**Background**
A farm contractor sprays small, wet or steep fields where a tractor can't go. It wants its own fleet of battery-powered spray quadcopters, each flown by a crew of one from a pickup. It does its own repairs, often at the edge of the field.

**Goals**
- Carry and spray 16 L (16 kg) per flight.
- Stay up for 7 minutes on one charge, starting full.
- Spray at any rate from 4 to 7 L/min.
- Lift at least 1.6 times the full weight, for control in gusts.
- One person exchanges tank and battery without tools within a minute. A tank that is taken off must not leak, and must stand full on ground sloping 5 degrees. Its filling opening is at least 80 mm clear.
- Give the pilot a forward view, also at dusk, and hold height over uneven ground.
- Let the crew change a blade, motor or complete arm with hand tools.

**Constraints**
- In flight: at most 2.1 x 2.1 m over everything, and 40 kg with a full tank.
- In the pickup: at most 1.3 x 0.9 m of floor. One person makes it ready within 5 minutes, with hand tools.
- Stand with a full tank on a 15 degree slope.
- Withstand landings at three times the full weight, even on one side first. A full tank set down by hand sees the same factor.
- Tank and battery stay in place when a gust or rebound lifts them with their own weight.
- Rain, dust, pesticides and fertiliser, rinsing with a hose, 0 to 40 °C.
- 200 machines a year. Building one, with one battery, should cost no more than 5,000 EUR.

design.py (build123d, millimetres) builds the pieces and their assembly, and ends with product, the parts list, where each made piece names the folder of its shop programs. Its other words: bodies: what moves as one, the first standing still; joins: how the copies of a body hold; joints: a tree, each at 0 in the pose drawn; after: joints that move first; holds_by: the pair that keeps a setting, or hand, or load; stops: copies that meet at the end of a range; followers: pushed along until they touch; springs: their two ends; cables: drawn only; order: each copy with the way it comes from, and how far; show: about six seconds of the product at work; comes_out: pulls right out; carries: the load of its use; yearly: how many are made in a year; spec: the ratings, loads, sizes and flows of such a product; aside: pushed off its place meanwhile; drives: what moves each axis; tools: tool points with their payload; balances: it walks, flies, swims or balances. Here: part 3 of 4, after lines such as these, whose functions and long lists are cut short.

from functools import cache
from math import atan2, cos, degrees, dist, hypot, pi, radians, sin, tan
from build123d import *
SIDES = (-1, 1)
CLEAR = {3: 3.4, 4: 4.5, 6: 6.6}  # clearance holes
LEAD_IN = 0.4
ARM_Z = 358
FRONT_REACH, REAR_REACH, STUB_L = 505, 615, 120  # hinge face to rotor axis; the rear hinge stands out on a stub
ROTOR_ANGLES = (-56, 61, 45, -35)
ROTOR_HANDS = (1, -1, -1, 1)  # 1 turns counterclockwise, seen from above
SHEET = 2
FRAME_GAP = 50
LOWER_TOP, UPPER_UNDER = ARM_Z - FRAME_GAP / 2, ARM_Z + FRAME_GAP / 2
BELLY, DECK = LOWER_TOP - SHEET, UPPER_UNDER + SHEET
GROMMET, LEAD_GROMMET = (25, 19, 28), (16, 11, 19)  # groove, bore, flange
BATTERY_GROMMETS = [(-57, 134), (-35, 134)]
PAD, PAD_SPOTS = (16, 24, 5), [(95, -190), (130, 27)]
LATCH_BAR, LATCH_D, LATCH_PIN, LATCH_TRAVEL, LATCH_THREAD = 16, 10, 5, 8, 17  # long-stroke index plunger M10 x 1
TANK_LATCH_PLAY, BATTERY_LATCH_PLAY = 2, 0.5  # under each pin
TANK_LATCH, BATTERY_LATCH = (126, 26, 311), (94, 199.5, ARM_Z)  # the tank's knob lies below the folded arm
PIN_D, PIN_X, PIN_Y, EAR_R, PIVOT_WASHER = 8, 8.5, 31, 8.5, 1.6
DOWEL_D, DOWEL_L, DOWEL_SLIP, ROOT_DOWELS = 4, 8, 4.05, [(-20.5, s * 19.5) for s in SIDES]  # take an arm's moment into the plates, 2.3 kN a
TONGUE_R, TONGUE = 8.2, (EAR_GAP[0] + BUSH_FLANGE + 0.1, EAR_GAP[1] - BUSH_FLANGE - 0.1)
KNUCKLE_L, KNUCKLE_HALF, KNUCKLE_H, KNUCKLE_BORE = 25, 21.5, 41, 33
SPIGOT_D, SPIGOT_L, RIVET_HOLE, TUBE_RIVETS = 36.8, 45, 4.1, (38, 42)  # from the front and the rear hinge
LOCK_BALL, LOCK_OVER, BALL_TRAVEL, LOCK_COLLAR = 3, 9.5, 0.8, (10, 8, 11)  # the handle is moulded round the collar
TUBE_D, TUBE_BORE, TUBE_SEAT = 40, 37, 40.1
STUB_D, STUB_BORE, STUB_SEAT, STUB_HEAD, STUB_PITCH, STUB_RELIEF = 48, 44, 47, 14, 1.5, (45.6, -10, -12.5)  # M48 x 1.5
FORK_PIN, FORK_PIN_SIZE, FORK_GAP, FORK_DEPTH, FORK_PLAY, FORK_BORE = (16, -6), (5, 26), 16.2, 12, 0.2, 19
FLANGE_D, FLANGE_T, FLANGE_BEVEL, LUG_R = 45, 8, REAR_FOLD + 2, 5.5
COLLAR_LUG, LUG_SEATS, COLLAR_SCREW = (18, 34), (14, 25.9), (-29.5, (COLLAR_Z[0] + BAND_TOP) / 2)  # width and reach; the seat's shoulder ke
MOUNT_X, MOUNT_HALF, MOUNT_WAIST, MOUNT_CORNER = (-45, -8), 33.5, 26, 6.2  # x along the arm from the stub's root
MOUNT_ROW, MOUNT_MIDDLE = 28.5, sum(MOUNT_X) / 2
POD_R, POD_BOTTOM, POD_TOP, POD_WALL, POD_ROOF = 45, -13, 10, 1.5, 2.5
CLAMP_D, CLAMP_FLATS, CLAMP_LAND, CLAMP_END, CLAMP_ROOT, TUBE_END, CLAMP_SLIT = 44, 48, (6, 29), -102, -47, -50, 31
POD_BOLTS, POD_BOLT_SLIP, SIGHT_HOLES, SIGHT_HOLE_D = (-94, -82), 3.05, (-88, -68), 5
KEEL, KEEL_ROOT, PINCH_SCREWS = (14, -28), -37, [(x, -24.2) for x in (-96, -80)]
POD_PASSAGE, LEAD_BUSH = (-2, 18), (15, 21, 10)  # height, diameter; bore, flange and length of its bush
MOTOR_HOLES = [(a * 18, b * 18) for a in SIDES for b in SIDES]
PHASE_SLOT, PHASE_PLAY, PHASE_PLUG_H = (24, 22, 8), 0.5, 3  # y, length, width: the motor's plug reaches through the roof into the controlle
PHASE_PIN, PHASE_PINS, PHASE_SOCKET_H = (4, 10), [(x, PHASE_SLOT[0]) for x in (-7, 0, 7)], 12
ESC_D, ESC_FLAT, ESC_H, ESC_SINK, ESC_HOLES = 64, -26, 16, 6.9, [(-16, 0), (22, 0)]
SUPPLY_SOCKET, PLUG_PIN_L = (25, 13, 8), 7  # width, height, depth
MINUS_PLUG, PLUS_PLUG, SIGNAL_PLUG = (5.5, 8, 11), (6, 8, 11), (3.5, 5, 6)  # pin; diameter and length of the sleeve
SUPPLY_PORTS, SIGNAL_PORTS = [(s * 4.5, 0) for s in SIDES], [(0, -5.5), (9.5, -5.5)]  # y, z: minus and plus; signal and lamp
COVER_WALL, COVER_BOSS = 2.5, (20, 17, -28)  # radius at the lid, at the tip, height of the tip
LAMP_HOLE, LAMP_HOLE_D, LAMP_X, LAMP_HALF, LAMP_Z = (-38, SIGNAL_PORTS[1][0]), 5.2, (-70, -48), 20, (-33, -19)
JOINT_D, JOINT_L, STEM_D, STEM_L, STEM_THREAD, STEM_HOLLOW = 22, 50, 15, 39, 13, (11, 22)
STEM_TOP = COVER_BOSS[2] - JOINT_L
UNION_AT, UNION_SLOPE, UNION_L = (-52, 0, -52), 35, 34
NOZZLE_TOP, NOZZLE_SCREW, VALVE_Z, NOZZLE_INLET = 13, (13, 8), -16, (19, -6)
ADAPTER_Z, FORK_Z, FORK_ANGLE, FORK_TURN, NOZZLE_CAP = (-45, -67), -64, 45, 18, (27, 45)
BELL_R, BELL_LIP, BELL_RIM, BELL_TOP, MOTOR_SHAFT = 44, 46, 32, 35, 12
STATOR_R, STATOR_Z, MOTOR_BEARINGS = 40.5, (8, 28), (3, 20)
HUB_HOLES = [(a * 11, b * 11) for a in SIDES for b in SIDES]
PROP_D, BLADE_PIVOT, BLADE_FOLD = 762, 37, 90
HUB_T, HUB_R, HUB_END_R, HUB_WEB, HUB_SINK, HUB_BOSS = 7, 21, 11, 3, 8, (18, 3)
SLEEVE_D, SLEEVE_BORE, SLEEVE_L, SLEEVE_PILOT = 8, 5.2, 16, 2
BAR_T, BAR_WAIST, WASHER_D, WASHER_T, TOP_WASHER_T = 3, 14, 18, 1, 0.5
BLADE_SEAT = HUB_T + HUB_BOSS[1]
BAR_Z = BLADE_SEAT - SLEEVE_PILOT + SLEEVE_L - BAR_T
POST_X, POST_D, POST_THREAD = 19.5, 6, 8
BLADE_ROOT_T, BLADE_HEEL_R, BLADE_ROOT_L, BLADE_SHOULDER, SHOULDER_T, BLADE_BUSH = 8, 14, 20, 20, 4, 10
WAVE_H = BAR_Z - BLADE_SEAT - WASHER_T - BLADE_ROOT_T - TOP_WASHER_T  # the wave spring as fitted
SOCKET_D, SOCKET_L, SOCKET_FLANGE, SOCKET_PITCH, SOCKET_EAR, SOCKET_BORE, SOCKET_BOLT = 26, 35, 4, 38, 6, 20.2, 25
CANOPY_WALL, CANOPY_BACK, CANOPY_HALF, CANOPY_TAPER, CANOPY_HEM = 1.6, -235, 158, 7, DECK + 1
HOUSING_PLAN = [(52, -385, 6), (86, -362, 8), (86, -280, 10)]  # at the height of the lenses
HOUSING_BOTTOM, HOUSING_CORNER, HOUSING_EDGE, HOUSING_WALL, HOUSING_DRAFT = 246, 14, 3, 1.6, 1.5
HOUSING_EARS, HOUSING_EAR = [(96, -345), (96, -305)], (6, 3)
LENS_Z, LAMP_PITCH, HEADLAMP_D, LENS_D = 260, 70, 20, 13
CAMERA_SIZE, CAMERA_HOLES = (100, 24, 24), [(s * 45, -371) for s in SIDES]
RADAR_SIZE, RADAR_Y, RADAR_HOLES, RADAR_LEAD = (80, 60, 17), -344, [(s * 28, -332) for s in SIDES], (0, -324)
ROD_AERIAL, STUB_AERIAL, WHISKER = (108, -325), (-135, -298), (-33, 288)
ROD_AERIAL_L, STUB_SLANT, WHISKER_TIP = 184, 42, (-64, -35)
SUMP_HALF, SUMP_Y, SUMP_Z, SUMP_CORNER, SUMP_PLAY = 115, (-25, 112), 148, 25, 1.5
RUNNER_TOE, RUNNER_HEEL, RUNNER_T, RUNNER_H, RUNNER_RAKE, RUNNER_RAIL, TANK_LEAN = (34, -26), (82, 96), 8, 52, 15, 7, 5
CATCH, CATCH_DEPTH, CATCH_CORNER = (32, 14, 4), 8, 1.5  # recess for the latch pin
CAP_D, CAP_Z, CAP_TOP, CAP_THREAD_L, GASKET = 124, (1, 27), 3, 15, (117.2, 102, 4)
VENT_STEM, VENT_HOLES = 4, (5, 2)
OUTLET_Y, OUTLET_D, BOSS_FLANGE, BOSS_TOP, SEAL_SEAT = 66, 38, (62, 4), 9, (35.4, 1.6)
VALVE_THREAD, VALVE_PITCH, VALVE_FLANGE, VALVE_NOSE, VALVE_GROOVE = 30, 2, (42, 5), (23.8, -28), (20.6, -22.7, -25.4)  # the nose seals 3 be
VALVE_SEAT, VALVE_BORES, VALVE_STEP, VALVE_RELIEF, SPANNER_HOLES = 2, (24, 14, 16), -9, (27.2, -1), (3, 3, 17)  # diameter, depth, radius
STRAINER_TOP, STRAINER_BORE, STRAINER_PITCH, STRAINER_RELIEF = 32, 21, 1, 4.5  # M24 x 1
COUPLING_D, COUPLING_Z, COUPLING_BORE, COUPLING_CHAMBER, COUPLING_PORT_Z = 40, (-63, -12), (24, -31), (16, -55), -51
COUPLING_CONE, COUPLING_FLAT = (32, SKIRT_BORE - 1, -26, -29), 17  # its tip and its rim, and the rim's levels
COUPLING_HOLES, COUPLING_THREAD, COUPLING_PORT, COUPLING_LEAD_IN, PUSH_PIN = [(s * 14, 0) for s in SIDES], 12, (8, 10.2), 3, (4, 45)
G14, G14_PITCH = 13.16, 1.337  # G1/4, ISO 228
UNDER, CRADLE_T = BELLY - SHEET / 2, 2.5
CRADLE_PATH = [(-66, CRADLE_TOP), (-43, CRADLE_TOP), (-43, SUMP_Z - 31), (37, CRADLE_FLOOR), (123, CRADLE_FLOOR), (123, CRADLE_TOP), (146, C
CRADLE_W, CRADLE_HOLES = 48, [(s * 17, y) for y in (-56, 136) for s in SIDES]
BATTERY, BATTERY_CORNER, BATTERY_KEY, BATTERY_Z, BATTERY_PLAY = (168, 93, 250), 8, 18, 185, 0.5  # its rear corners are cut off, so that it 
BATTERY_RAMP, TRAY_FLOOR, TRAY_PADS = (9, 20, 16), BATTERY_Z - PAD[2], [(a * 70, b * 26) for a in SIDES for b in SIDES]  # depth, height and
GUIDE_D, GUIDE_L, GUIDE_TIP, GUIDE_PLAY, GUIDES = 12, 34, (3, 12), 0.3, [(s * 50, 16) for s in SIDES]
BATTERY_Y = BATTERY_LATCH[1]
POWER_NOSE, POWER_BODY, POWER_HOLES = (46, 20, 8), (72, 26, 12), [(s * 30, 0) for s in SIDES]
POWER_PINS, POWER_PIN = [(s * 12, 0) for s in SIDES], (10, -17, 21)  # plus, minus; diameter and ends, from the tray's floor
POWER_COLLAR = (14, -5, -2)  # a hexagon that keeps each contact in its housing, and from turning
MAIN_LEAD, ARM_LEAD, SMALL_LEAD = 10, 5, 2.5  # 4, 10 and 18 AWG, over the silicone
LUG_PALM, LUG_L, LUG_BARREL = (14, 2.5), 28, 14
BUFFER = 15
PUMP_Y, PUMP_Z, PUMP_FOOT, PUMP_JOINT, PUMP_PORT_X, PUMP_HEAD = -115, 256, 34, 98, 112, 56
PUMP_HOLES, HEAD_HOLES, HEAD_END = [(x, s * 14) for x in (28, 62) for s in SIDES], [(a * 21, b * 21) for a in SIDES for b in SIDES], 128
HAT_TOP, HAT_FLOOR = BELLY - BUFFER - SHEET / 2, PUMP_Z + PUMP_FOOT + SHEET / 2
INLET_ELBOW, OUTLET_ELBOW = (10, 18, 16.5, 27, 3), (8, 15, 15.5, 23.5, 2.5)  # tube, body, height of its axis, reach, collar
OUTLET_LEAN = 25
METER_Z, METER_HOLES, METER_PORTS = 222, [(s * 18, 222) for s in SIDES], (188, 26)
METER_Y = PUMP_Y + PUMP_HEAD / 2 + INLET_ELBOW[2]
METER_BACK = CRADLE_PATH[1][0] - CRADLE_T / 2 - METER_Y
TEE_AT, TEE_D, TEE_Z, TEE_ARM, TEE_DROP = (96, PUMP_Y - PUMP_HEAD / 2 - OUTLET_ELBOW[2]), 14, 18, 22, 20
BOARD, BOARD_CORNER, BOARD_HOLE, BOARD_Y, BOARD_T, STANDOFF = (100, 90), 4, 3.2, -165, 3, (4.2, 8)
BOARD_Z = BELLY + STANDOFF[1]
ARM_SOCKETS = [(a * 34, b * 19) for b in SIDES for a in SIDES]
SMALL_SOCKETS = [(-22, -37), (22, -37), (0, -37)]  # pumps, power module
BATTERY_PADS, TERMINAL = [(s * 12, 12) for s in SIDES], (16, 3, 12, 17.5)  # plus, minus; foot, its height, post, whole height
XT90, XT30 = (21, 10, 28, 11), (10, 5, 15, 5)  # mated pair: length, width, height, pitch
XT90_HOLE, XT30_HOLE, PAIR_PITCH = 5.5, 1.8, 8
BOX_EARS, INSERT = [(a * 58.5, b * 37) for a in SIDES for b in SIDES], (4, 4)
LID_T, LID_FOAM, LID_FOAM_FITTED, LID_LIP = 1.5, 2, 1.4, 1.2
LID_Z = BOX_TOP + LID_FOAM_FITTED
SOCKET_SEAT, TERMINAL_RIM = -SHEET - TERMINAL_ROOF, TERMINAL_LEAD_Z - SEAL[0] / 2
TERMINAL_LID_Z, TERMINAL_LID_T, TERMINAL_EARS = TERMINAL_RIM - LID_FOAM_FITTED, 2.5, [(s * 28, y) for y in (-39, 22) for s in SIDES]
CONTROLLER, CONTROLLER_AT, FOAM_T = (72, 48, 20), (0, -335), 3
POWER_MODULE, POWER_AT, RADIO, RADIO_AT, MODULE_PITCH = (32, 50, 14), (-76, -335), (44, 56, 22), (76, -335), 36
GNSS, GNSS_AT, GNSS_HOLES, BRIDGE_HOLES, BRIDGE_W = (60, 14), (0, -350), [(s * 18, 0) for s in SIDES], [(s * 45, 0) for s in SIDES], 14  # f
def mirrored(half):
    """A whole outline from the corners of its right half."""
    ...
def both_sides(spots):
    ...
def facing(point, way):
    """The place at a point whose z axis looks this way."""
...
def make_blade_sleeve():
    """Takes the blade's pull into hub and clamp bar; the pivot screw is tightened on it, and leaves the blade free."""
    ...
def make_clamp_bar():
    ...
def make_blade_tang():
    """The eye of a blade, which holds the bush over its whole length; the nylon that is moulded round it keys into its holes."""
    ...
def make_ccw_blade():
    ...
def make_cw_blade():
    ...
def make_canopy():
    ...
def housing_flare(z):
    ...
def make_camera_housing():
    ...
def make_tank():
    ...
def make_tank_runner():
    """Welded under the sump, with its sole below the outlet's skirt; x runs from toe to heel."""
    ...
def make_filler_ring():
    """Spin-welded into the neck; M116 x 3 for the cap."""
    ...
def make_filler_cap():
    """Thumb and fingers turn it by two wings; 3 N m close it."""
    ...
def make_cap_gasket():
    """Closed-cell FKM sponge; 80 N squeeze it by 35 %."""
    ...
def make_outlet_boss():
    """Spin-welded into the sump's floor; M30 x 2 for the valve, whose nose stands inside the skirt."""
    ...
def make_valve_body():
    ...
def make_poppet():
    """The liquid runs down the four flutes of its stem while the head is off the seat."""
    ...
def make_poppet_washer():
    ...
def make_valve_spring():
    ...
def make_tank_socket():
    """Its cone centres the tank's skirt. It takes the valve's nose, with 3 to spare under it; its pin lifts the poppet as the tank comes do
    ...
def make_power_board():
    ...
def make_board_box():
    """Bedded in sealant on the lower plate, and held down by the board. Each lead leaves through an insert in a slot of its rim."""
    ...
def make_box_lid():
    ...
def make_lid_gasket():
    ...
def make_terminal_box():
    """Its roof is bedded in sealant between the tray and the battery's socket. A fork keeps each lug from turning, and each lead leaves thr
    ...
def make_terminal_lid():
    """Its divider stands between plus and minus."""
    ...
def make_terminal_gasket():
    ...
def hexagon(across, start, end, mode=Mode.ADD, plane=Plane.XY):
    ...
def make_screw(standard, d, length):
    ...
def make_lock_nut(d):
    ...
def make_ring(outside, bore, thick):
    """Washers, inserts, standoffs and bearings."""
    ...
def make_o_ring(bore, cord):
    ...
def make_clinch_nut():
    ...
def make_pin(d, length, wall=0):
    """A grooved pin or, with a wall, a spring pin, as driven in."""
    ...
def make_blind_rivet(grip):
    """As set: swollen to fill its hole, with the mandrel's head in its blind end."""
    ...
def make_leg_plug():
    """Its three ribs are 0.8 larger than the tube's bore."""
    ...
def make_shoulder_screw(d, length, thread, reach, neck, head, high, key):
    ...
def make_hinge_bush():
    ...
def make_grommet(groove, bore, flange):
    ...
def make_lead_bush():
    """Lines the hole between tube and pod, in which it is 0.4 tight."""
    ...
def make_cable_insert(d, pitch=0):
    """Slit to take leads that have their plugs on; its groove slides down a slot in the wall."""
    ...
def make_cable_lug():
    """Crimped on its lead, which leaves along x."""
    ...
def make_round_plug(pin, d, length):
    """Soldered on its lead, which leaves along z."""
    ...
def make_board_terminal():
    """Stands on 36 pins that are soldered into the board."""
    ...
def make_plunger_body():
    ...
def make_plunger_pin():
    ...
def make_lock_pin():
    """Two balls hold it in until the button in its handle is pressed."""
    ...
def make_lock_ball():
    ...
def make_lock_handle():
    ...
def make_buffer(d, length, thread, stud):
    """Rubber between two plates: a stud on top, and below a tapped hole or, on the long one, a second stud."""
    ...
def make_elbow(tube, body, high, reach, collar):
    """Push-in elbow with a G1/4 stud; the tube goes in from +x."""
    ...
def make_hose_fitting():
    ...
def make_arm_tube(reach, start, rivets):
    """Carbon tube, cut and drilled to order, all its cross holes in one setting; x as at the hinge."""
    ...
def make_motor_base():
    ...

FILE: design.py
def make_phase_plug():
    """Fast in the motor's base, and mates as the motor is set down. It is off the axis, so the motor fits one way only."""
    (d, length), face = PHASE_PIN, -POD_ROOF
    with BuildPart() as plug:
        phase_slot(0, PHASE_PLUG_H)
        phase_slot(face, 0, PHASE_PLAY)
        rods(d, face - length, face, PHASE_PINS)
        chamfer(plug.edges().group_by(Axis.Z)[0], 0.6)
    return plug.part


def make_motor_stator():
    """36 wound teeth on a spoked hub."""
    with BuildPart() as stator:
        with BuildSketch(Plane.XY.offset(STATOR_Z[0])):
            Circle(STATOR_R)
            with PolarLocations(STATOR_R - 3, 36):
                Rectangle(9, 1.4, mode=Mode.SUBTRACT)
            with PolarLocations(23, 6):
                Circle(6, mode=Mode.SUBTRACT)
            Circle(15, mode=Mode.SUBTRACT)
        extrude(amount=STATOR_Z[1] - STATOR_Z[0])
    return stator.part


def make_motor_magnets():
    with BuildPart() as magnets:
        turned([(2 * STATOR_R + 1, STATOR_Z[0]), (2 * BELL_R - 2.4, STATOR_Z[0]), (2 * BELL_R - 2.4, STATOR_Z[1]), (2 * STATOR_R + 1, STATOR_Z[1])])
    return magnets.part


def make_motor_bell():
    """With its shaft, the washer that retains it, and the pilot for the hub."""
    lip, roof = BELL_RIM - 4, STATOR_Z[1] + 1
    with BuildPart() as bell:
        turned([(0, 1), (16, 1), (16, 2.9), (MOTOR_SHAFT, 2.9), (MOTOR_SHAFT, 26.1), (16, 26.1), (16, roof), (2 * BELL_R - 2.4, roof), (2 * BELL_R - 2.4, 1), (2 * BELL_R, 1), (2 * BELL_R, lip),
                (2 * BELL_LIP, lip + 1), (2 * BELL_LIP, BELL_RIM, 1.5), (48, BELL_TOP), (MOTOR_SHAFT - 0.05, BELL_TOP), (MOTOR_SHAFT - 0.05, BELL_TOP + 3), (0, BELL_TOP + 3)])
        bores(4, roof, BELL_TOP, HUB_HOLES)
    return bell.part


def supply_block(mode=Mode.ADD):
    (width, high, deep), bottom = SUPPLY_SOCKET, POD_TOP - POD_ROOF - ESC_H
    block((ESC_FLAT, ESC_FLAT + deep), span(width), (bottom, bottom + high), mode=mode)


def make_speed_controller():
    """Sold with the motor, whose screws pass through it. One socket is potted into its flat and one into its top."""
    top = POD_TOP - POD_ROOF
    with BuildPart() as esc:
        rods(ESC_D, top - ESC_H, top)
        block((-ESC_D, ESC_FLAT), span(ESC_D), (top - ESC_H, top), mode=Mode.SUBTRACT)
        bores(8.5, top - ESC_H, top, MOTOR_HOLES)
        bores(3, top - 5, top, ESC_HOLES)
        supply_block(Mode.SUBTRACT)
        phase_slot(top - PHASE_SOCKET_H, top, mode=Mode.SUBTRACT)
    return esc.part


def make_supply_socket():
    with BuildPart() as socket:
        supply_block()
        for plug, ports in ((MINUS_PLUG, SUPPLY_PORTS[:1]), (PLUS_PLUG, SUPPLY_PORTS[1:]), (SIGNAL_PLUG, SIGNAL_PORTS)):
            bores(plug[0], ESC_FLAT, ESC_FLAT + PLUG_PIN_L + 0.3, ports, Plane.YZ)
    return socket.part


def make_phase_socket():
    """Its three contacts float 0.3."""
    (d, length), top = PHASE_PIN, POD_TOP - POD_ROOF
    with BuildPart() as socket:
        phase_slot(top - PHASE_SOCKET_H, top)
        bores(d, top - length - 0.5, top, PHASE_PINS)
        cones(d + 2 * LEAD_IN, top, 1, PHASE_PINS)
    return socket.part


def make_navigation_lamp():
    with BuildPart() as lamp:
        block(LAMP_X, span(2 * LAMP_HALF), LAMP_Z, 5)
        extrude(Plane.YZ.offset(CLAMP_END) * clamp_section(), amount=-CLAMP_END, dir=(1, 0, 0), mode=Mode.SUBTRACT)
        block(LAMP_X, span(2 * LAMP_HALF), (LAMP_Z[0], -CLAMP_D / 2), 5)
        fillet(lamp.faces().sort_by(Axis.Z)[0].edges(), 3)
    return lamp.part


def make_nozzle_body():
    """Split socket for the stem, with its ear outboard and the diaphragm check valve inboard."""
    ear, screw = NOZZLE_SCREW
    with BuildPart() as body:
        turned([(0, ADAPTER_Z[0] - 10), (18, ADAPTER_Z[0] - 10), (18, ADAPTER_Z[0] + 1), (22, ADAPTER_Z[0] + 1), (22, ADAPTER_Z[0] + 6), (18, ADAPTER_Z[0] + 6), (18, -4), (19, -3), (19, NOZZLE_TOP), (0, NOZZLE_TOP)])
        block((0, ear + 4), span(9), span(9, screw), 1.5)
        rods(24, -12, 0, [(0, VALVE_Z)], Plane.YZ)
        with BuildSketch(Plane.YZ.offset(-11.5)):
            with Locations((0, VALVE_Z)):
                Circle(15)
                with PolarLocations(14.5, 8):
                    Circle(2.2)
        extrude(amount=-12)
        bores(STEM_D, 0, NOZZLE_TOP)
        block((0, ear + 5), span(1.5), (2, NOZZLE_TOP), mode=Mode.SUBTRACT)
        bores(3, -5, 0, [NOZZLE_SCREW], Plane.XZ)
        bores(CLEAR[3], 0, 4.5, [NOZZLE_SCREW], Plane.XZ)
        bores(6, 4.5, 12, [NOZZLE_SCREW], Plane.XZ)
        bores(5, -9, 9, [(0, ADAPTER_Z[0] + 11)], Plane.XZ)
        bores(7, ADAPTER_Z[0] - 10, VALVE_Z + 4)
    return body.part


def make_nozzle_inlet():
    """A banjo that swivels on the body and takes the hose from above."""
    (reach, mouth), way = NOZZLE_INLET, ADAPTER_Z[0] + 11
    with BuildPart() as inlet:
        rods(22, *span(10, way))
        rods(9, -reach, 0, [(0, way)], Plane.XZ)
        rods(12, way - 6, mouth, [(0, reach)])
        bores(18, *span(10, way))
        bores(5, -reach, 0, [(0, way)], Plane.XZ)
        bores(6.2, way - 3, mouth, [(0, reach)])
    return inlet.part


FORKS = [Location((0, 0, FORK_Z), (0, 180 + s * FORK_ANGLE, 0)) for s in SIDES]


def make_twin_adapter():
    top, bottom = ADAPTER_Z
    with BuildPart() as adapter:
        turned([(0, bottom - 4), (18, bottom - 4), (22, bottom), (33, bottom + 2, 1.5), (33, top - 3, 1.5), (26, top), (0, top)])
        block(span(39), span(5), (bottom + 5, top - 5), 1.5)
        for fork in FORKS:
            rods(17, 4, NOZZLE_CAP[0] + 10, plane=Plane(fork))
        bores(18, top - 10, top)
        bores(7, FORK_Z - 4, top)
        for fork in FORKS:
            bores(6, 0, NOZZLE_CAP[0] + 10, plane=Plane(fork))
    return adapter.part


def make_nozzle_cap():
    """Quarter-turn cap with two wings."""
    start, end = NOZZLE_CAP
    with BuildPart() as cap:
        turned([(17, start), (28, start, 1.5), (28, end - 3, 1.5), (22, end), (11, end), (11, start + 12), (17, start + 12)])
        for s in SIDES:
            block(sorted((s * 12, s * 19)), span(5), (start + 5, end - 3), 1.5)
    return cap.part


def make_nozzle_tip():
    seat, end = NOZZLE_CAP[0] + 10, NOZZLE_CAP[1] + 3
    with BuildPart() as tip:
        turned([(5, seat), (15, seat), (15, seat + 2), (11, seat + 2), (11, end, 2), (1.2, end), (1.2, end - 2), (5, end - 4)])
        block(span(12), span(1.6), (end - 1, end), mode=Mode.SUBTRACT)
    return tip.part


def make_hose_union():
    """Joins two hoses, with a release collar at each end."""
    end = [(9.5, 2), (12, 4), (12, UNION_L / 2 - 4), (9, UNION_L / 2 - 4), (9, UNION_L / 2 - 2.5), (11, UNION_L / 2 - 2.5), (11, UNION_L / 2), (6, UNION_L / 2), (6, 1), (4, 1)]
    with BuildPart() as union:
        turned([*[(d, -z) for d, z in reversed(end)], *end])
    return union.part


def make_bulkhead_tee():
    """M14 x 1 through the plate: one 8 mm inlet below, two 6 mm outlets above."""
    with BuildPart() as tee:
        rods(TEE_D, -TEE_DROP, 0)
        hexagon(17, 0, 5)
        rods(13, 5, TEE_Z + 7)
        rods(12, -TEE_ARM, TEE_ARM, [(0, TEE_Z)], Plane.XZ)
        bores(8.2, -TEE_DROP, TEE_Z + 4)
        bores(6.2, -TEE_ARM, TEE_ARM, [(0, TEE_Z)], Plane.XZ)
    return tee.part


def make_bulkhead_nut():
    with BuildPart() as nut:
        hexagon(17, 0, 4)
        bores(TEE_D, 0, 4)
    return nut.part


def pump_block(start, end, size):
    extrude(outline([(y, z, 9) for y, z in mirrored([(size / 2, -size / 2), (size / 2, size / 2)])], Plane.YZ.offset(start)), amount=end - start)

def make_pump_case():
    """Brushless motor and wobble housing in a row along x, with a foot on top."""
    along = Plane.YZ
    with BuildPart() as case:
        rods(50, 8, 70, plane=along)
        pump_block(70, PUMP_JOINT, PUMP_HEAD - 4)
        block((18, 72), span(40), (PUMP_FOOT - 7, PUMP_FOOT), 4)
        block((24, 68), span(18), (18, PUMP_FOOT))
        bores(4, PUMP_FOOT - 7, PUMP_FOOT, PUMP_HOLES)
        bores(31, 18, 62, plane=along)
        bores(8.1, 8, 78, plane=along)
        bores(42, 76, 94, plane=along)
        bores(3, PUMP_JOINT - 12, PUMP_JOINT, HEAD_HOLES, along)
    return case.part


def make_pump_head():
    """Holds the check valves: it sucks at +y and delivers at -y, as its arrow says. Its four screws let it be turned over."""
    half = PUMP_HEAD / 2
    with BuildPart() as head:
        pump_block(PUMP_JOINT, HEAD_END, PUMP_HEAD)
        pump_block(HEAD_END, HEAD_END + 6, PUMP_HEAD - 20)
        bores(CLEAR[3], PUMP_JOINT, HEAD_END, HEAD_HOLES, Plane.YZ)
        extrude(outline([(-10, 0), (8, -5), (8, 5)], Plane.YZ.offset(HEAD_END + 6)), amount=0.8)
        bores(7, -half, half, [(PUMP_PORT_X, 0)], Plane.XZ)
        for s in SIDES:
            bores(G14, s * half, s * (half - 9), [(PUMP_PORT_X, 0)], Plane.XZ)
    return head.part


def make_pump_rotor():
    """Magnet rotor, shaft and the wobble plate that works the diaphragm."""
    with BuildPart() as rotor:
        rods(8, 12.2, 86, plane=Plane.YZ)
        rods(30, 18.2, 61.8, plane=Plane.YZ)
        rods(38, -3, 3, plane=Plane(Location((85, 0, 0), (0, 83, 0))))
    return rotor.part


def make_flow_meter():
    """Turbine meter with one inlet below and an outlet to each pump."""
    back, (inlet, reach) = METER_BACK, METER_PORTS
    with BuildPart() as meter:
        rods(36, -back, 12, [(0, METER_Z)], Plane.XZ)
        block(span(46), (back - 8, back), span(12, METER_Z), 2)
        rods(17, inlet, PUMP_Z + 9)
        rods(16, -reach, reach, [(0, PUMP_Z)], Plane.YZ)
        bores(10.2, inlet, PUMP_Z + 6)
        bores(10.1, -reach, reach, [(0, PUMP_Z)], Plane.YZ)
        bores(4, -back, 7 - back, METER_HOLES, Plane.XZ)
    return meter.part


def make_strainer():
    cup = VALVE_BORES[0]
    with BuildPart() as strainer:
        turned([(STRAINER_BORE, VALVE_SEAT), (cup - 1.4, VALVE_SEAT), (cup, VALVE_SEAT + 0.7), (cup, STRAINER_TOP), (0, STRAINER_TOP), (0, SPRING_Z[1]), (STRAINER_BORE, SPRING_Z[1])])
        with Locations((0, 0, (BOSS_TOP + SPRING_Z[1]) / 2)):
            with PolarLocations(cup / 2, 12):
                Box(4, 3, SPRING_Z[1] - BOSS_TOP - 2, mode=Mode.SUBTRACT)
    return strainer.part


def make_vent_valve():
    """Silicone umbrella under the cap's two vent holes."""
    with BuildPart() as valve:
        turned([(0, 3), (VENT_STEM - 1, 3), (VENT_STEM + 1.2, 0.6), (VENT_STEM + 1.2, 0), (VENT_STEM, 0), (VENT_STEM, -CAP_TOP), (16, -CAP_TOP), (16, -CAP_TOP - 0.6), (0, -CAP_TOP - 2)])
    return valve.part


def make_battery():
    """A ramp at its foot pushes the latch pin back, which then drops into the notch."""
    (width, depth, high), (ramp, rise, across), latch, plan = BATTERY, BATTERY_RAMP, BATTERY_LATCH[2] - BATTERY_Z, battery_plan()
    with BuildPart() as battery:
        extrude(plan, amount=high)
        chamfer(battery.faces().filter_by(Axis.Z).edges(), 2)
        extrude(outline(mirrored([(52, high), (44, high + 26, 6)]), Plane.XZ), amount=9, both=True)
        extrude(outline(mirrored([(41, high), (36, high + 18, 4)]), Plane.XZ), amount=9, both=True, mode=Mode.SUBTRACT)
        block(span(POWER_NOSE[0] + 4), span(POWER_NOSE[1] + 4), (0, POWER_NOSE[2] - PAD[2] + 2), 3, Mode.SUBTRACT)
        bores(POWER_PIN[0], 0, POWER_PIN[2] - PAD[2] + 2, POWER_PINS)
        bores(GUIDE_D + GUIDE_PLAY, 0, GUIDE_L - PAD[2] + 3, GUIDES)
        cones(GUIDE_D + GUIDE_PLAY + 2, 0, -1, GUIDES)
        extrude(outline([(width / 2 - ramp, 0), (width / 2, 0), (width / 2, rise)], Plane.XZ), amount=across / 2, both=True, mode=Mode.SUBTRACT)
        block((width / 2 - CATCH_DEPTH, width), span(14), (latch - LATCH_PIN / 2 - BATTERY_LATCH_PLAY, latch + 6), mode=Mode.SUBTRACT)
        with Locations(*[(x, depth / 2, 0.4 * high) for x in range(-50, 51, 20)]):
            Box(8, 3, 0.55 * high, mode=Mode.SUBTRACT)
    return battery.part


def make_battery_socket():
    with BuildPart() as socket:
        block(span(POWER_NOSE[0]), span(POWER_NOSE[1]), (SOCKET_SEAT, POWER_NOSE[2]), 3)
        block(span(POWER_BODY[0]), span(POWER_BODY[1]), (SOCKET_SEAT - POWER_BODY[2], SOCKET_SEAT), 4)
        bores(4, SOCKET_SEAT - 8, SOCKET_SEAT, POWER_HOLES)
        bores(POWER_PIN[0], *POWER_PIN[1:], POWER_PINS)
        for x, _ in POWER_PINS:
            hexagon(*POWER_COLLAR, Mode.SUBTRACT, Plane((x, 0, 0)))
    return socket.part


def make_battery_contact():
    d, low, high = POWER_PIN
    with BuildPart() as contact:
        turned([(0, low), (d, low), (d, high - 3), (d - 3, high), (0, high)])
        hexagon(*POWER_COLLAR)
        bores(6, low, low + 10)
    return contact.part


def make_power_plug(length, width, high, pitch):
    """A keyed two-pole socket on the board with the plug of its leads in it."""
    key = width / 3
    with BuildPart() as plug:
        extrude(outline([(length / 2, width / 2), (key - length / 2, width / 2), (-length / 2, width / 2 - key), (-length / 2, key - width / 2), (key - length / 2, -width / 2), (length / 2, -width / 2)]), amount=high)
        for s in SIDES:
            block(span(0.6 * length), span(1, s * width / 2), (0.45 * high, 0.85 * high), mode=Mode.SUBTRACT)
    return plug.part


def make_module(size, sockets, screwed=True):
    """A cased module with a row of keyed sockets at its back."""
    with BuildPart() as module:
        block(span(size[0]), span(size[1]), (0, size[2]), 4)
        chamfer(module.faces().sort_by(Axis.Z)[-1].edges(), 1.5)
        with Locations(*[(x, size[1] / 2, z) for x, z in sockets]):
            Box(5, 6, 5, mode=Mode.SUBTRACT)
        if screwed:
            bores(3, 0, 6, [(0, s * MODULE_PITCH / 2) for s in SIDES])
        if size == RADIO:
            with Locations((0, 0, size[2])):
                with GridLocations(5, 0, 7, 1):
                    Box(2.5, size[1] - 12, 10, mode=Mode.SUBTRACT)
    return module.part


def make_gnss_receiver():
    with BuildPart() as receiver:
        turned([(0, 0), (GNSS[0] - 8, 0), (GNSS[0], 4), (GNSS[0], GNSS[1], 5), (0, GNSS[1])])
        bores(3, 0, 6, GNSS_HOLES)
    return receiver.part


def make_camera():
    front, floor = HOUSING_PLAN[0][1], HOUSING_BOTTOM + HOUSING_WALL
    with BuildPart() as camera:
        block(span(CAMERA_SIZE[0]), (front + 2.5, front + 2.5 + CAMERA_SIZE[1]), (floor, floor + CAMERA_SIZE[2]), 3)
        rods(HEADLAMP_D, -front - 3, -front + 1, both_sides([(LAMP_PITCH / 2, LENS_Z)]), Plane.XZ)
        rods(LENS_D, -front - 3, -front, [(0, LENS_Z)], Plane.XZ)
        bores(3, floor, floor + 6, CAMERA_HOLES)
    return camera.part


def make_lens(d):
    with BuildPart() as lens:
        turned([(0, 0), (d, 0), (d, 0.6), (0.5 * d, 1.8, d / 2), (0, 1.8)])
    return lens.part


def make_radar():
    with BuildPart() as radar:
        block(span(RADAR_SIZE[0]), span(RADAR_SIZE[1], RADAR_Y), (HOUSING_BOTTOM - RADAR_SIZE[2], HOUSING_BOTTOM), 6)
        fillet(radar.faces().sort_by(Axis.Z)[0].edges(), 3)
        bores(3, HOUSING_BOTTOM - 6, HOUSING_BOTTOM, RADAR_HOLES)
    return radar.part


def make_rod_aerial():
    with BuildPart() as aerial:
        turned([(0, 0), (11, 0), (11, -14), (8, -18), (7, -0.72 * ROD_AERIAL_L), (5, -0.74 * ROD_AERIAL_L), (5, 5 - ROD_AERIAL_L), (6, 4 - ROD_AERIAL_L), (6, -ROD_AERIAL_L, 2), (0, -ROD_AERIAL_L)])
        bores(4, -6, 0)
    return aerial.part


def make_stub_aerial():
    with BuildPart() as aerial:
        turned([(0, 0), (12, 0), (12, -16, 3), (0, -16)])
        rods(7, 2, 57, plane=Plane(Location((-3, 0, -7), (0, 180 + STUB_SLANT, 0))))
        bores(4, -6, 0)
    return aerial.part


def make_whisker_aerial():
    with BuildPart() as aerial:
        rods(5.1, -4, 0, plane=Plane.XZ)
        rods(7, 0, 5, plane=Plane.XZ)
        rods(2, 0, hypot(*WHISKER_TIP), plane=Plane((0, -3, 0), z_dir=(WHISKER_TIP[0], 0, WHISKER_TIP[1])))
    return aerial.part


# Where the copies stand

UP, DOWN, AFT, FORE, RIGHT = (0, 0, 1), (0, 0, -1), (0, 1, 0), (0, -1, 0), (1, 0, 0)
OVER = Rot(180, 0, 0)
CONTROLLER_PORTS = [(x, z) for z in (6, 13) for x in (-28, -20, -12, -4, 4, 12, 20, 28)]
POWER_PORTS, RADIO_PORTS = [(x, 7) for x in (-9, -3, 3, 9)], [*[(x, 7) for x in (-14, -7, 0, 7, 14)], (-14, 13)]


def above(spots, z):
    return [Pos(x, y, z) for x, y in spots]


def below(spots, z):
    return [Pos(x, y, z) * OVER for x, y in spots]


def on(places, *offsets):
    """Each offset at each place."""
    return [place * offset for place in places for offset in offsets]


def across(places, xs, reach):
    """Heads on both sides of the arms: the left ones, then the right ones of each."""
    return on(places, *[facing((x, s * reach, 0), (0, s, 0)) for s in SIDES for x in xs])


MOTORS = on(PODS, Pos(0, 0, POD_TOP))
ROTORS = [Location(spot(MOTORS[k], z=BELL_TOP), (0, 0, ROTOR_ANGLES[k])) for k in ARMS]
BLADE_SEATS = on(ROTORS, *[Rot(0, 0, turn) * Pos(BLADE_PIVOT, 0, BLADE_SEAT) for turn in (0, 180)])
BLADES = on(BLADE_SEATS, Pos(0, 0, WASHER_T + BLADE_ROOT_T / 2))
STEMS = on(PODS, Pos(0, 0, STEM_TOP - STEM_L))
BANJOS = [STEMS[k] * Rot(0, 0, 90 - 90 * ARM_SIDES[k]) for k in ARMS]
NOZZLES = [Location(STEMS[k].position, (0, 0, FORK_TURN * ARM_SIDES[k])) for k in ARMS]
UNIONS = on(PODS, Location(UNION_AT, (0, 90 + UNION_SLOPE, 0)))
LOCK_PINS = below([(p.X, p.Y) for p in LOCKS], LOWER_TOP)
LOCK_BALLS = on(LOCK_PINS, *above(both_sides([((LOCK_OVER - LOCK_BALL) / 2, 0)]), -FRAME_GAP - LOCK_BALL / 2))
COLLARS = on(HINGES[2:], Rot(0, 90, 0))
STUBS = [place * Rot(0, 0, 90 - 90 * s) for place, s in zip(COLLARS, SIDES)]
PLUNGERS = [facing((x + LATCH_BAR / 2, y, z), RIGHT) for x, y, z in (TANK_LATCH, BATTERY_LATCH)]
RUNNER_SPLAY = degrees(atan2(RUNNER_HEEL[0] - RUNNER_TOE[0], RUNNER_HEEL[1] - RUNNER_TOE[1]))
RUNNERS = [Location((s * RUNNER_TOE[0], RUNNER_TOE[1], SUMP_Z), (0, 0, 90 - s * RUNNER_SPLAY)) * Rot(90, 0, 0) for s in SIDES]
OUTLET = Pos(0, OUTLET_Y, SUMP_Z)
OUTLET_PORT = OUTLET * facing((0, -COUPLING_FLAT, COUPLING_PORT_Z), FORE)
PUMPS = [Location((0, PUMP_Y, PUMP_Z), (0, 0, turn)) for turn in (180, 0)]
PUMP_HEADS = [PUMPS[0] * OVER, PUMPS[1]]  # the left head is turned over, so that both suck from behind
INLETS = [Plane(spot(head, PUMP_PORT_X, PUMP_HEAD / 2), x_dir=(-s, 0, 0), z_dir=aim(head, 0, 1)).location for head, s in zip(PUMP_HEADS, SIDES)]
OUTLETS = [Plane(spot(head, PUMP_PORT_X, -PUMP_HEAD / 2), x_dir=(-s * sin(radians(OUTLET_LEAN)), 0, cos(radians(OUTLET_LEAN))), z_dir=aim(head, 0, -1)).location for head, s in zip(PUMP_HEADS, SIDES)]
TEES = both_sides([TEE_AT])
ARM_PLUGS = [Location((x, BOARD_Y + y, BOARD_Z + BOARD_T), (0, 0, 180 * (x < 0))) for x, y in ARM_SOCKETS]
SMALL_PLUGS = [Pos(x, BOARD_Y + y, BOARD_Z + BOARD_T) for x, y in SMALL_SOCKETS]
BOX, TRAY = Pos(0, BOARD_Y, 0), Pos(0, BATTERY_Y, TRAY_FLOOR)
TERMINALS = on([BOX], *above(BATTERY_PADS, BOARD_Z + BOARD_T))
BOARD_LUGS = on(TERMINALS, Location((0, 0, TERMINAL[3]), (0, 0, 90)))
SOCKET_LUGS = [Plane(spot(TRAY, x, y, POWER_PIN[1]), x_dir=FORE, z_dir=DOWN).location for x, y in POWER_PINS]
MINUS_PLUGS, PLUS_PLUGS, SIGNAL_PLUGS = (on(PODS, *[facing((ESC_FLAT, y, z), (-1, 0, 0)) for y, z in ports]) for ports in (SUPPLY_PORTS[:1], SUPPLY_PORTS[1:], SIGNAL_PORTS))
HOUSING_FRONT = HOUSING_PLAN[0][1]
AFTWARD = Rot(0, 0, 90)

if __name__ == "__main__":
    button = lambda d, length: make_screw("ISO7380", d, length)
    socket_head = lambda d, length: make_screw("ISO4762", d, length)
    copies = lambda piece, places: [place * piece for place in places]
    spacer, pad, nut = make_spacer(), make_tank_pad(), make_lock_nut(4)
    assembly = Compound(children=[
        Pos(0, 0, BELLY) * make_lower_plate(),  # Lower plate-1
        Pos(0, 0, UPPER_UNDER) * make_upper_plate(),  # Upper plate-1
        *copies(make_side_panel(), on(PANELS, Location((0, SHEET / 2, ARM_Z), (90, 0, 0)))),  # Side panel
        *copies(spacer, above(PLAIN_SPACERS + LEG_SPACERS, LOWER_TOP) + above(MASTS, DECK)),  # Spacer
        *copies(make_side_rail(), SIDE_RAILS),  # Side rail
        *copies(make_corner_rail(), CORNER_RAILS),  # Corner rail
        Pos() * make_lead_guard(),  # Lead guard-1
        Pos(BATTERY_LATCH) * make_latch_post(),  # Latch post-1
        Pos(TANK_LATCH) * make_latch_block(),  # Latch block-1
        *copies(button(4, 10), above(LATCH_FEET, LOWER_TOP)),  # Latch screw
        *copies(make_arm_root(), ROOTS[:2]),  # Arm root
        *copies(make_stub_mount(), ROOTS[2:]),  # Stub mount
        *copies(make_pin(DOWEL_D, DOWEL_L), above(DOWEL_SPOTS, BELLY + DOWEL_L / 2) + above(DOWEL_SPOTS, DECK - DOWEL_L / 2)),  # Root dowel
        *copies(button(4, 10), below(FRAME_SPOTS, BELLY)),  # Lower frame screw
        *copies(button(4, 10), above(FRAME_SPOTS + LEG_SPACERS, DECK)),  # Upper frame screw
        *copies(make_grommet(*GROMMET), above(LOWER_GROMMETS, LOWER_TOP) + above(UPPER_GROMMETS, DECK)),  # Grommet
        *copies(make_grommet(*LEAD_GROMMET), above(BATTERY_GROMMETS, LOWER_TOP)),  # Lead grommet
        *copies(pad, above(both_sides(PAD_SPOTS), DECK)),  # Tank pad
        *copies(make_plunger_body(), PLUNGERS),  # Latch body
        *copies(make_plunger_pin(), PLUNGERS),  # Latch pin
        *copies(make_leg_socket(), above(LEG_SPOTS, BELLY)),  # Leg socket
        *copies(socket_head(4, 14), below(LEG_SPACERS, BELLY - SOCKET_FLANGE)),  # Leg socket screw
        Pos() * make_left_leg(),  # Left leg-1
        Pos() * make_right_leg(),  # Right leg-1
        *copies(make_leg_plug(), above(LEG_SPOTS, DECK)),  # Leg plug
        *copies(button(4, 35), [facing((x + s * SOCKET_D / 2, y, BELLY - SOCKET_BOLT), (s, 0, 0)) for (x, y), s in zip(LEG_SPOTS, SIDES * 2)]),  # Leg bolt
        *copies(nut, [facing((x - s * SOCKET_D / 2, y, BELLY - SOCKET_BOLT), (-s, 0, 0)) for (x, y), s in zip(LEG_SPOTS, SIDES * 2)]),  # Leg nut

        *copies(make_knuckle(), HINGES[:2]),  # Front knuckle
        *copies(make_hinge_bush(), on(HINGES[:2], *above([(PIN_X, s * PIN_Y) for s in SIDES], TONGUE[1]), *below([(PIN_X, s * PIN_Y) for s in SIDES], TONGUE[0]))),  # Hinge bush
        *copies(make_shoulder_screw(PIN_D, FRAME_GAP, 6, 11, 2.6, 13, 5.5, 4), [Pos(p.X, p.Y, UPPER_UNDER) * OVER for p in PIVOTS[:2]]),  # Arm pivot
        *copies(make_ring(12, 6.4, PIVOT_WASHER), [Pos(p.X, p.Y, UPPER_UNDER) for p in PIVOTS[:2]]),  # Pivot washer
        *copies(make_lock_nut(6), [Pos(p.X, p.Y, UPPER_UNDER + PIVOT_WASHER) for p in PIVOTS[:2]]),  # Pivot nut
        *copies(make_lock_pin(), LOCK_PINS),  # Lock pin
        *copies(make_lock_handle(), LOCK_PINS),  # Lock handle
        *copies(make_lock_ball(), LOCK_BALLS),  # Lock ball
        *copies(make_arm_tube(FRONT_REACH, KNUCKLE_L, TUBE_RIVETS[0]), HINGES[:2]),  # Front tube
        *copies(make_arm_stub(), STUBS),  # Arm stub
        *copies(make_blind_rivet(MOUNT_WAIST - STUB_BORE / 2), across(ROOTS[2:], [MOUNT_MIDDLE], MOUNT_WAIST)),  # Stub rivet
        *copies(make_rear_knuckle(), STUBS),  # Rear knuckle
        *copies(make_pin(*FORK_PIN_SIZE, 1), [Pos(p) for p in PIVOTS[2:]]),  # Hinge pin
        *copies(make_arm_tube(REAR_REACH, FLANGE_T, TUBE_RIVETS[1]), HINGES[2:]),  # Rear tube
        *copies(make_blind_rivet((TUBE_D - KNUCKLE_BORE) / 2), [head for k in ARMS for head in across([HINGES[k]], [TUBE_RIVETS[k // 2]], TUBE_D / 2)]),  # Tube rivet
        *copies(make_arm_collar(), COLLARS),  # Arm collar
        *copies(socket_head(4, 20), on(COLLARS, facing((COLLAR_SCREW[0], -LUG_SEATS[0] / 2, COLLAR_SCREW[1]), FORE))),  # Collar screw
        *copies(nut, on(COLLARS, Plane((COLLAR_SCREW[0], LUG_SEATS[0] / 2, COLLAR_SCREW[1]), x_dir=UP, z_dir=AFT).location)),  # Collar nut
        *copies(make_motor_pod(), PODS),  # Motor pod
        *copies(socket_head(3, 6), across(PODS, POD_BOLTS, CLAMP_FLATS / 2)),  # Pod bolt
        *copies(socket_head(3, 12), on(PODS, *[facing((x, 1 - KEEL[0] / 2, z), FORE) for x, z in PINCH_SCREWS])),  # Pinch screw
        *copies(make_lead_bush(), on(PODS, facing((TUBE_END, 0, POD_PASSAGE[0]), (-1, 0, 0)))),  # Lead bush
        *copies(make_speed_controller(), PODS),  # Speed controller
        *copies(make_supply_socket(), PODS),  # Supply socket
        *copies(make_phase_socket(), PODS),  # Phase socket
        *copies(make_round_plug(*MINUS_PLUG), MINUS_PLUGS),  # Minus plug
        *copies(make_round_plug(*PLUS_PLUG), PLUS_PLUGS),  # Plus plug
        *copies(make_round_plug(*SIGNAL_PLUG), SIGNAL_PLUGS),  # Signal plug
        *copies(make_screw("ISO10642", 3, 6), on(PODS, *above(ESC_HOLES, POD_TOP - 0.09))),  # Controller screw
        *copies(make_motor_base(), MOTORS),  # Motor base
        *copies(make_phase_plug(), MOTORS),  # Phase plug
        *copies(make_motor_stator(), MOTORS),  # Motor stator
        *copies(make_ring(24, MOTOR_SHAFT, 6), on(MOTORS, *[Pos(0, 0, z) for z in MOTOR_BEARINGS])),  # Motor bearing
        *copies(make_motor_bell(), on(ROTORS, Pos(0, 0, -BELL_TOP))),  # Motor bell
        *copies(make_motor_magnets(), MOTORS),  # Motor magnets
        *copies(button(4, 8), on(PODS, *below(MOTOR_HOLES, POD_TOP - POD_ROOF))),  # Motor screw
        *copies(make_pod_cover(), PODS),  # Pod cover
        *copies(button(3, 8), on(PODS, *below(COVER_HOLES, POD_BOTTOM - COVER_WALL))),  # Cover screw
        *copies(make_navigation_lamp(), PODS),  # Navigation lamp

        *copies(make_propeller_hub(), ROTORS),  # Propeller hub
        *copies(socket_head(4, 8), on(ROTORS, *above(HUB_HOLES, HUB_WEB))),  # Hub screw
        *copies(make_ccw_blade(), [b for i, b in enumerate(BLADES) if ROTOR_HANDS[i // 2] > 0]),  # CCW blade
        *copies(make_cw_blade(), [b for i, b in enumerate(BLADES) if ROTOR_HANDS[i // 2] < 0]),  # CW blade
        *copies(make_blade_tang(), BLADES),  # Blade tang
        *copies(make_blade_sleeve(), on(BLADE_SEATS, Pos(0, 0, -SLEEVE_PILOT))),  # Blade sleeve
        *copies(make_ring(WASHER_D, SLEEVE_D + 0.2, WASHER_T), BLADE_SEATS),  # Lower blade washer
        *copies(make_ring(BLADE_BUSH, SLEEVE_D + 0.03, BLADE_ROOT_T), on(BLADE_SEATS, Pos(0, 0, WASHER_T))),  # Blade bush
        *copies(make_ring(WASHER_D, SLEEVE_D + 0.2, TOP_WASHER_T), on(BLADE_SEATS, Pos(0, 0, WASHER_T + BLADE_ROOT_T))),  # Upper blade washer
        *copies(make_ring(16, SLEEVE_D + 0.4, WAVE_H), on(BLADE_SEATS, Pos(0, 0, BAR_Z - BLADE_SEAT - WAVE_H))),  # Wave spring
        *copies(make_clamp_bar(), on(ROTORS, Pos(0, 0, BAR_Z))),  # Clamp bar
        *copies(socket_head(3, 8), on(ROTORS, *above(both_sides([(POST_X, 0)]), BAR_Z + BAR_T))),  # Bar screw
        *copies(button(5, 25), on(BLADE_SEATS, Pos(0, 0, SLEEVE_L - SLEEVE_PILOT))),  # Blade pivot

        *copies(make_buffer(JOINT_D, JOINT_L, 6, 10), on(PODS, Pos(0, 0, COVER_BOSS[2]))),  # Rubber joint
        *copies(make_lock_nut(6), on(PODS, Pos(0, 0, COVER_BOSS[2] + COVER_WALL))),  # Joint nut
        *copies(make_drop_stem(), STEMS),  # Drop stem
        *copies(make_nozzle_body(), STEMS),  # Nozzle body
        *copies(make_nozzle_inlet(), BANJOS),  # Nozzle inlet
        *copies(socket_head(3, 10), on(STEMS, facing((NOZZLE_SCREW[0], -4.5, NOZZLE_SCREW[1]), FORE))),  # Nozzle screw
        *copies(make_twin_adapter(), NOZZLES),  # Twin adapter
        *copies(make_nozzle_cap(), on(NOZZLES, *FORKS)),  # Nozzle cap
        *copies(make_nozzle_tip(), on(NOZZLES, *FORKS)),  # Nozzle tip
        *copies(make_hose_union(), UNIONS),  # Hose union

        Pos() * make_tank(),  # Tank-1
        *copies(make_tank_runner(), RUNNERS),  # Tank runner
        NECK * make_filler_ring(),  # Filler ring-1
        NECK * make_filler_cap(),  # Filler cap-1
        NECK * Pos(0, 0, CAP_Z[1] - CAP_TOP) * make_cap_gasket(),  # Cap gasket-1
        NECK * Pos(0, 0, CAP_Z[1]) * make_vent_valve(),  # Vent valve-1
        OUTLET * make_outlet_boss(),  # Outlet boss-1
        OUTLET * make_valve_body(),  # Valve body-1
        OUTLET * Pos(0, 0, SEAL_SEAT[1] / 2 - BOSS_FLANGE[1]) * make_o_ring(VALVE_THREAD, 2),  # Valve seal-1
        OUTLET * Pos(0, 0, (VALVE_GROOVE[1] + VALVE_GROOVE[2]) / 2) * make_o_ring(20.3, 2),  # Nose seal-1
        OUTLET * Pos(0, 0, POPPET_Z) * make_poppet(),  # Poppet-1
        OUTLET * Pos(0, 0, POPPET_Z) * make_poppet_washer(),  # Poppet washer-1
        OUTLET * Pos(0, 0, SPRING_Z[0]) * make_valve_spring(),  # Valve spring-1
        OUTLET * make_strainer(),  # Strainer-1
        AFTWARD * make_cradle(),  # Cradle-1
        OUTLET * make_tank_socket(),  # Tank socket-1
        OUTLET * Pos(0, 0, PUSH_PIN_Z + PUSH_PIN[1] / 2) * make_pin(*PUSH_PIN),  # Push pin-1
        *copies(button(4, 12), on([OUTLET], *below(COUPLING_HOLES, COUPLING_Z[0] - CRADLE_T))),  # Socket screw
        OUTLET_PORT * make_hose_fitting(),  # Socket fitting-1
        Pos(0, METER_Y, 0) * make_flow_meter(),  # Flow meter-1

        *copies(button(4, 8), [facing((x, CRADLE_PATH[1][0] + CRADLE_T / 2, z), AFT) for x, z in METER_HOLES]),  # Meter screw
        *copies(button(4, 12), below(CRADLE_HOLES, BELLY - CRADLE_T)),  # Cradle screw
        *copies(button(4, 10), below(TRAY_SPOTS, BELLY - SHEET)),  # Tray screw
        *copies(nut, above(CRADLE_HOLES + TRAY_SPOTS + both_sides(HOUSING_EARS) + BUFFERS, LOWER_TOP)),  # Plate nut
        *copies(make_buffer(BUFFER, BUFFER, 4, 10), above(BUFFERS, BELLY)),  # Pump buffer
        Pos(0, PUMP_Y, 0) * AFTWARD * make_pump_bracket(),  # Pump bracket-1
        *copies(button(4, 6), below(BUFFERS, HAT_TOP - SHEET / 2)),  # Buffer screw
        *copies(make_pump_case(), PUMPS),  # Pump case
        *copies(make_pump_head(), PUMP_HEADS),  # Pump head
        *copies(make_pump_rotor(), PUMPS),  # Pump rotor
        *copies(socket_head(3, 40), on(PUMPS, *[facing((HEAD_END, y, z), RIGHT) for y, z in HEAD_HOLES])),  # Head screw
        *copies(button(4, 8), on(PUMPS, *above(PUMP_HOLES, PUMP_FOOT + SHEET))),  # Pump screw
        *copies(make_elbow(*INLET_ELBOW), INLETS),  # Inlet elbow
        *copies(make_elbow(*OUTLET_ELBOW), OUTLETS),  # Outlet elbow
        *copies(make_bulkhead_tee(), above(TEES, LOWER_TOP)),  # Bulkhead tee
        *copies(make_bulkhead_nut(), below(TEES, BELLY)),  # Bulkhead nut

        Pos(0, BATTERY_Y, 0) * make_battery_tray(),  # Battery tray-1
        TRAY * make_battery_socket(),  # Battery socket-1
        *copies(make_battery_contact(), on([TRAY], *above(POWER_PINS, 0))),  # Battery contact
        *copies(button(4, 10), on([TRAY], *above(POWER_HOLES, 0))),  # Battery socket screw
        TRAY * make_terminal_box(),  # Terminal box-1
        TRAY * make_terminal_lid(),  # Terminal lid-1
        TRAY * Pos(0, 0, TERMINAL_LID_Z) * make_terminal_gasket(),  # Terminal gasket-1
        *copies(button(3, 6), on([TRAY], *below(TERMINAL_EARS, TERMINAL_LID_Z - TERMINAL_LID_T))),  # Terminal lid screw
        *copies(make_guide_pin(), on([TRAY], *above(GUIDES, 0))),  # Guide pin
        *copies(button(4, 12), on([TRAY], *below(GUIDES, -SHEET))),  # Guide screw
        *copies(pad, on([TRAY], *above(TRAY_PADS, 0))),  # Battery pad
        Pos(0, BATTERY_Y, BATTERY_Z) * make_battery(),  # Battery-1
        *copies(make_ring(STANDOFF[0], 3, STANDOFF[1]), above(STANDOFFS, BELLY)),  # Board standoff
        Pos(0, BOARD_Y, BOARD_Z) * make_power_board(),  # Power board-1
        *copies(button(3, 6), above(STANDOFFS, BOARD_Z + BOARD_T)),  # Board screw
        *copies(make_power_plug(*XT90), on(ARM_PLUGS, AFTWARD)),  # Arm plug
        *copies(make_power_plug(*XT30), SMALL_PLUGS),  # Small plug
        *copies(make_board_terminal(), TERMINALS),  # Board terminal
        *copies(make_cable_lug(), BOARD_LUGS + SOCKET_LUGS),  # Cable lug
        *copies(button(6, 10), on(BOARD_LUGS + SOCKET_LUGS, Pos(0, 0, LUG_PALM[1]))),  # Lug screw
        BOX * make_board_box(),  # Board box-1
        *copies(make_ring(INSERT[0], 3, -INSERT[1]), on([BOX], *above(BOX_EARS, LID_Z)) + on([TRAY], *below(TERMINAL_EARS, TERMINAL_LID_Z))),  # Box insert
        *copies(make_cable_insert(ARM_LEAD, PAIR_PITCH), on([BOX], *ARM_SEALS)),  # Arm lead insert
        *copies(make_cable_insert(MAIN_LEAD), on([BOX], *MAIN_SEALS) + on([TRAY], *TERMINAL_SEALS)),  # Main lead insert
        *copies(make_cable_insert(SMALL_LEAD, XT30[3]), on([BOX], *SMALL_SEALS)),  # Small lead insert
        Pos(0, BOARD_Y, LID_Z) * make_box_lid(),  # Box lid-1
        Pos(0, BOARD_Y, LID_Z - LID_FOAM) * make_lid_gasket(),  # Lid gasket-1
        *copies(button(3, 6), on([BOX], *above(BOX_EARS, LID_Z + LID_T))),  # Lid screw
        Pos(*CONTROLLER_AT, DECK) * make_controller_pad(),  # Controller pad-1
        Pos(*CONTROLLER_AT, DECK + FOAM_T) * make_module(CONTROLLER, CONTROLLER_PORTS, False),  # Flight controller-1
        Pos(*POWER_AT, DECK) * make_module(POWER_MODULE, POWER_PORTS),  # Power module-1
        Pos(*RADIO_AT, DECK) * make_module(RADIO, RADIO_PORTS),  # Radio link-1
        *copies(button(3, 6), below(MODULE_SPOTS, UPPER_UNDER)),  # Module screw
        Pos(*GNSS_AT, DECK + FRAME_GAP) * make_receiver_bridge(),  # Receiver bridge-1
        Pos(*GNSS_AT, DECK + FRAME_GAP + SHEET) * make_gnss_receiver(),  # Satellite receiver-1
        *copies(button(3, 6), on([Pos(GNSS_AT)], *below(GNSS_HOLES, DECK + FRAME_GAP))),  # Receiver screw
        *copies(button(4, 10), below(MASTS, UPPER_UNDER) + above(MASTS, DECK + FRAME_GAP + SHEET)),  # Mast screw

        Pos() * make_canopy(),  # Canopy-1
        *copies(make_canopy_bracket(), BRACKETS),  # Canopy bracket
        *copies(make_clinch_nut(), above(BRACKET_FEET, DECK + SHEET) + on(CANOPY_SCREWS, Pos(0, 0, -CANOPY_WALL - SHEET) * OVER)),  # Clinch nut
        *copies(button(4, 8), below(BRACKET_FEET, UPPER_UNDER)),  # Bracket screw
        *copies(button(4, 8), CANOPY_SCREWS),  # Canopy screw
        Pos() * make_camera_housing(),  # Camera housing-1
        *copies(button(4, 12), below(both_sides(HOUSING_EARS), BELLY - HOUSING_EAR[1])),  # Housing screw
        Pos() * make_camera(),  # Camera-1
        *copies(make_lens(HEADLAMP_D - 2), [facing((s * LAMP_PITCH / 2, HOUSING_FRONT - 1, LENS_Z), FORE) for s in SIDES]),  # Headlamp
        facing((0, HOUSING_FRONT, LENS_Z), FORE) * make_lens(LENS_D - 3),  # Camera lens-1
        Pos() * make_radar(),  # Terrain radar-1
        *copies(button(3, 6), below(CAMERA_HOLES, HOUSING_BOTTOM) + above(RADAR_HOLES, HOUSING_BOTTOM + HOUSING_WALL)),  # Sensor screw
        Pos(*ROD_AERIAL, BELLY) * make_rod_aerial(),  # Rod aerial-1
        Pos(*STUB_AERIAL, BELLY) * make_stub_aerial(),  # Stub aerial-1
        *copies(button(4, 6), above([ROD_AERIAL, STUB_AERIAL], LOWER_TOP)),  # Aerial screw
        Pos(WHISKER[0], HOUSING_FRONT - housing_flare(WHISKER[1] + 3.5), WHISKER[1]) * make_whisker_aerial(),  # Whisker aerial-1
    ])


# The product

def names(piece, first, last=None):
    return [f"{piece}-{n}" for n in range(first, (last or first) + 1)]


def share(piece, k, count=1):
    """The copies of a piece that belong to arm, pump or blade k."""
    return names(piece, count * k + 1, count * k + count)


def xyz(v):
    return [round(c, 3) for c in v]


def made(folder, material, finish, **more):
    return {"folder": folder, "material": material, "finish": finish, **more}


def unit(name, material, finish, grams, *threads, **more):
    return {"bought": name, "material": material, "finish": finish, "grams": grams, **({"threads": [t for group in threads for t in group]} if threads else {}), **more}


def tapped(d, spots, start, end, plane=Plane.XY, pitch=None, male=False):
    pitch = pitch or {3: 0.5, 4: 0.7, 5: 0.8, 6: 1}[d]
    return [{"male": male, "d": d, "pitch": pitch, "from": xyz(spot(plane.location, u, v, start)), "to": xyz(spot(plane.location, u, v, end))} for u, v in spots]


def stud(d, start, end, pitch=None):
    return tapped(d, MIDDLE, start, end, pitch=pitch, male=True)


def put(copies, way, travel):
    return {"put": copies, "from": xyz(way), "travel": travel}


def group(name, *steps):
    return {"group": name, "steps": list(steps)}


def blade_name(i):
    """Blade i of eight, two to an arm."""
    return f"{'CCW' if ROTOR_HANDS[i // 2] > 0 else 'CW'} blade-{i % 2 + 2 * (i // 4) + 1}"


def blade_parts(i):
    return [blade_name(i), *share("Blade tang", i), *share("Blade bush", i)]


def tube_name(k):
    return f"{('Front', 'Rear')[k // 2]} tube-{k % 2 + 1}"


def knuckle_name(k):
    return f"{('Front', 'Rear')[k // 2]} knuckle-{k % 2 + 1}"


def motor_parts(k):
    return [*share("Motor base", k), *share("Phase plug", k), *share("Motor stator", k), *share("Motor bearing", k, 2)], [*share("Motor bell", k), *share("Motor magnets", k)]


def controller_parts(k):
    return [*share("Speed controller", k), *share("Supply socket", k), *share("Phase socket", k)]


def plug_parts(k):
    return [*share("Minus plug", k), *share("Plus plug", k), *share("Signal plug", k, 2)]


def nozzle_parts(k):
    return [*share("Nozzle body", k), *share("Nozzle inlet", k), *share("Twin adapter", k), *share("Nozzle cap", k, 2), *share("Nozzle tip", k, 2)]


def arm_parts(k):
    single = ["Motor pod", "Lead bush", "Pod cover", "Navigation lamp", "Rubber joint", "Joint nut", "Drop stem", "Nozzle screw", "Hose union"]
    counts = {**dict.fromkeys(single, 1), "Tube rivet": 2, "Pod bolt": 4, "Pinch screw": 2, "Controller screw": 2, "Motor screw": 4, "Cover screw": 3, **({"Hinge bush": 4} if k < 2 else {})}
    return [tube_name(k), knuckle_name(k), *motor_parts(k)[0], *controller_parts(k), *plug_parts(k), *nozzle_parts(k), *[c for piece, n in counts.items() for c in share(piece, k, n)]]


def lock_parts(k):
    return [f"{piece}-{k % 2 + 1}" for piece in (("Lock pin", "Lock handle"), ("Arm collar", "Collar nut", "Collar screw"))[k // 2]]


def rotor_parts(k):
    counts = {"Propeller hub": 1, "Clamp bar": 1, "Hub screw": 4, "Bar screw": 2, "Blade pivot": 2, "Blade sleeve": 2, "Lower blade washer": 2, "Upper blade washer": 2, "Wave spring": 2}
    return [*motor_parts(k)[1], *[c for piece, n in counts.items() for c in share(piece, k, n)]]


def from_each_side(copies, place, travel):
    half = len(copies) // 2
    return [put(some, aim(place, 0, s), travel) for some, s in zip((copies[:half], copies[half:]), SIDES)]


def root_steps(k):
    """An arm's root with its dowels; behind, with its stub too."""
    n, dowels = k % 2, [share("Root dowel", k + 4 * face, 2) for face in (0, 1)]
    first = [put(share("Arm root", n), UP, 10)] if k < 2 else [put(share("Stub mount", n), UP, 10), put(share("Arm stub", n), aim(ROOTS[k], 1), 45), *from_each_side(share("Stub rivet", n, 2), ROOTS[k], 15)]
    return [group(f"{ARM_NAMES[k]} root", *first, put(dowels[0], DOWN, 10), put(dowels[1], UP, 10)), put([f"@{ARM_NAMES[k]} root"], UP, 55)]
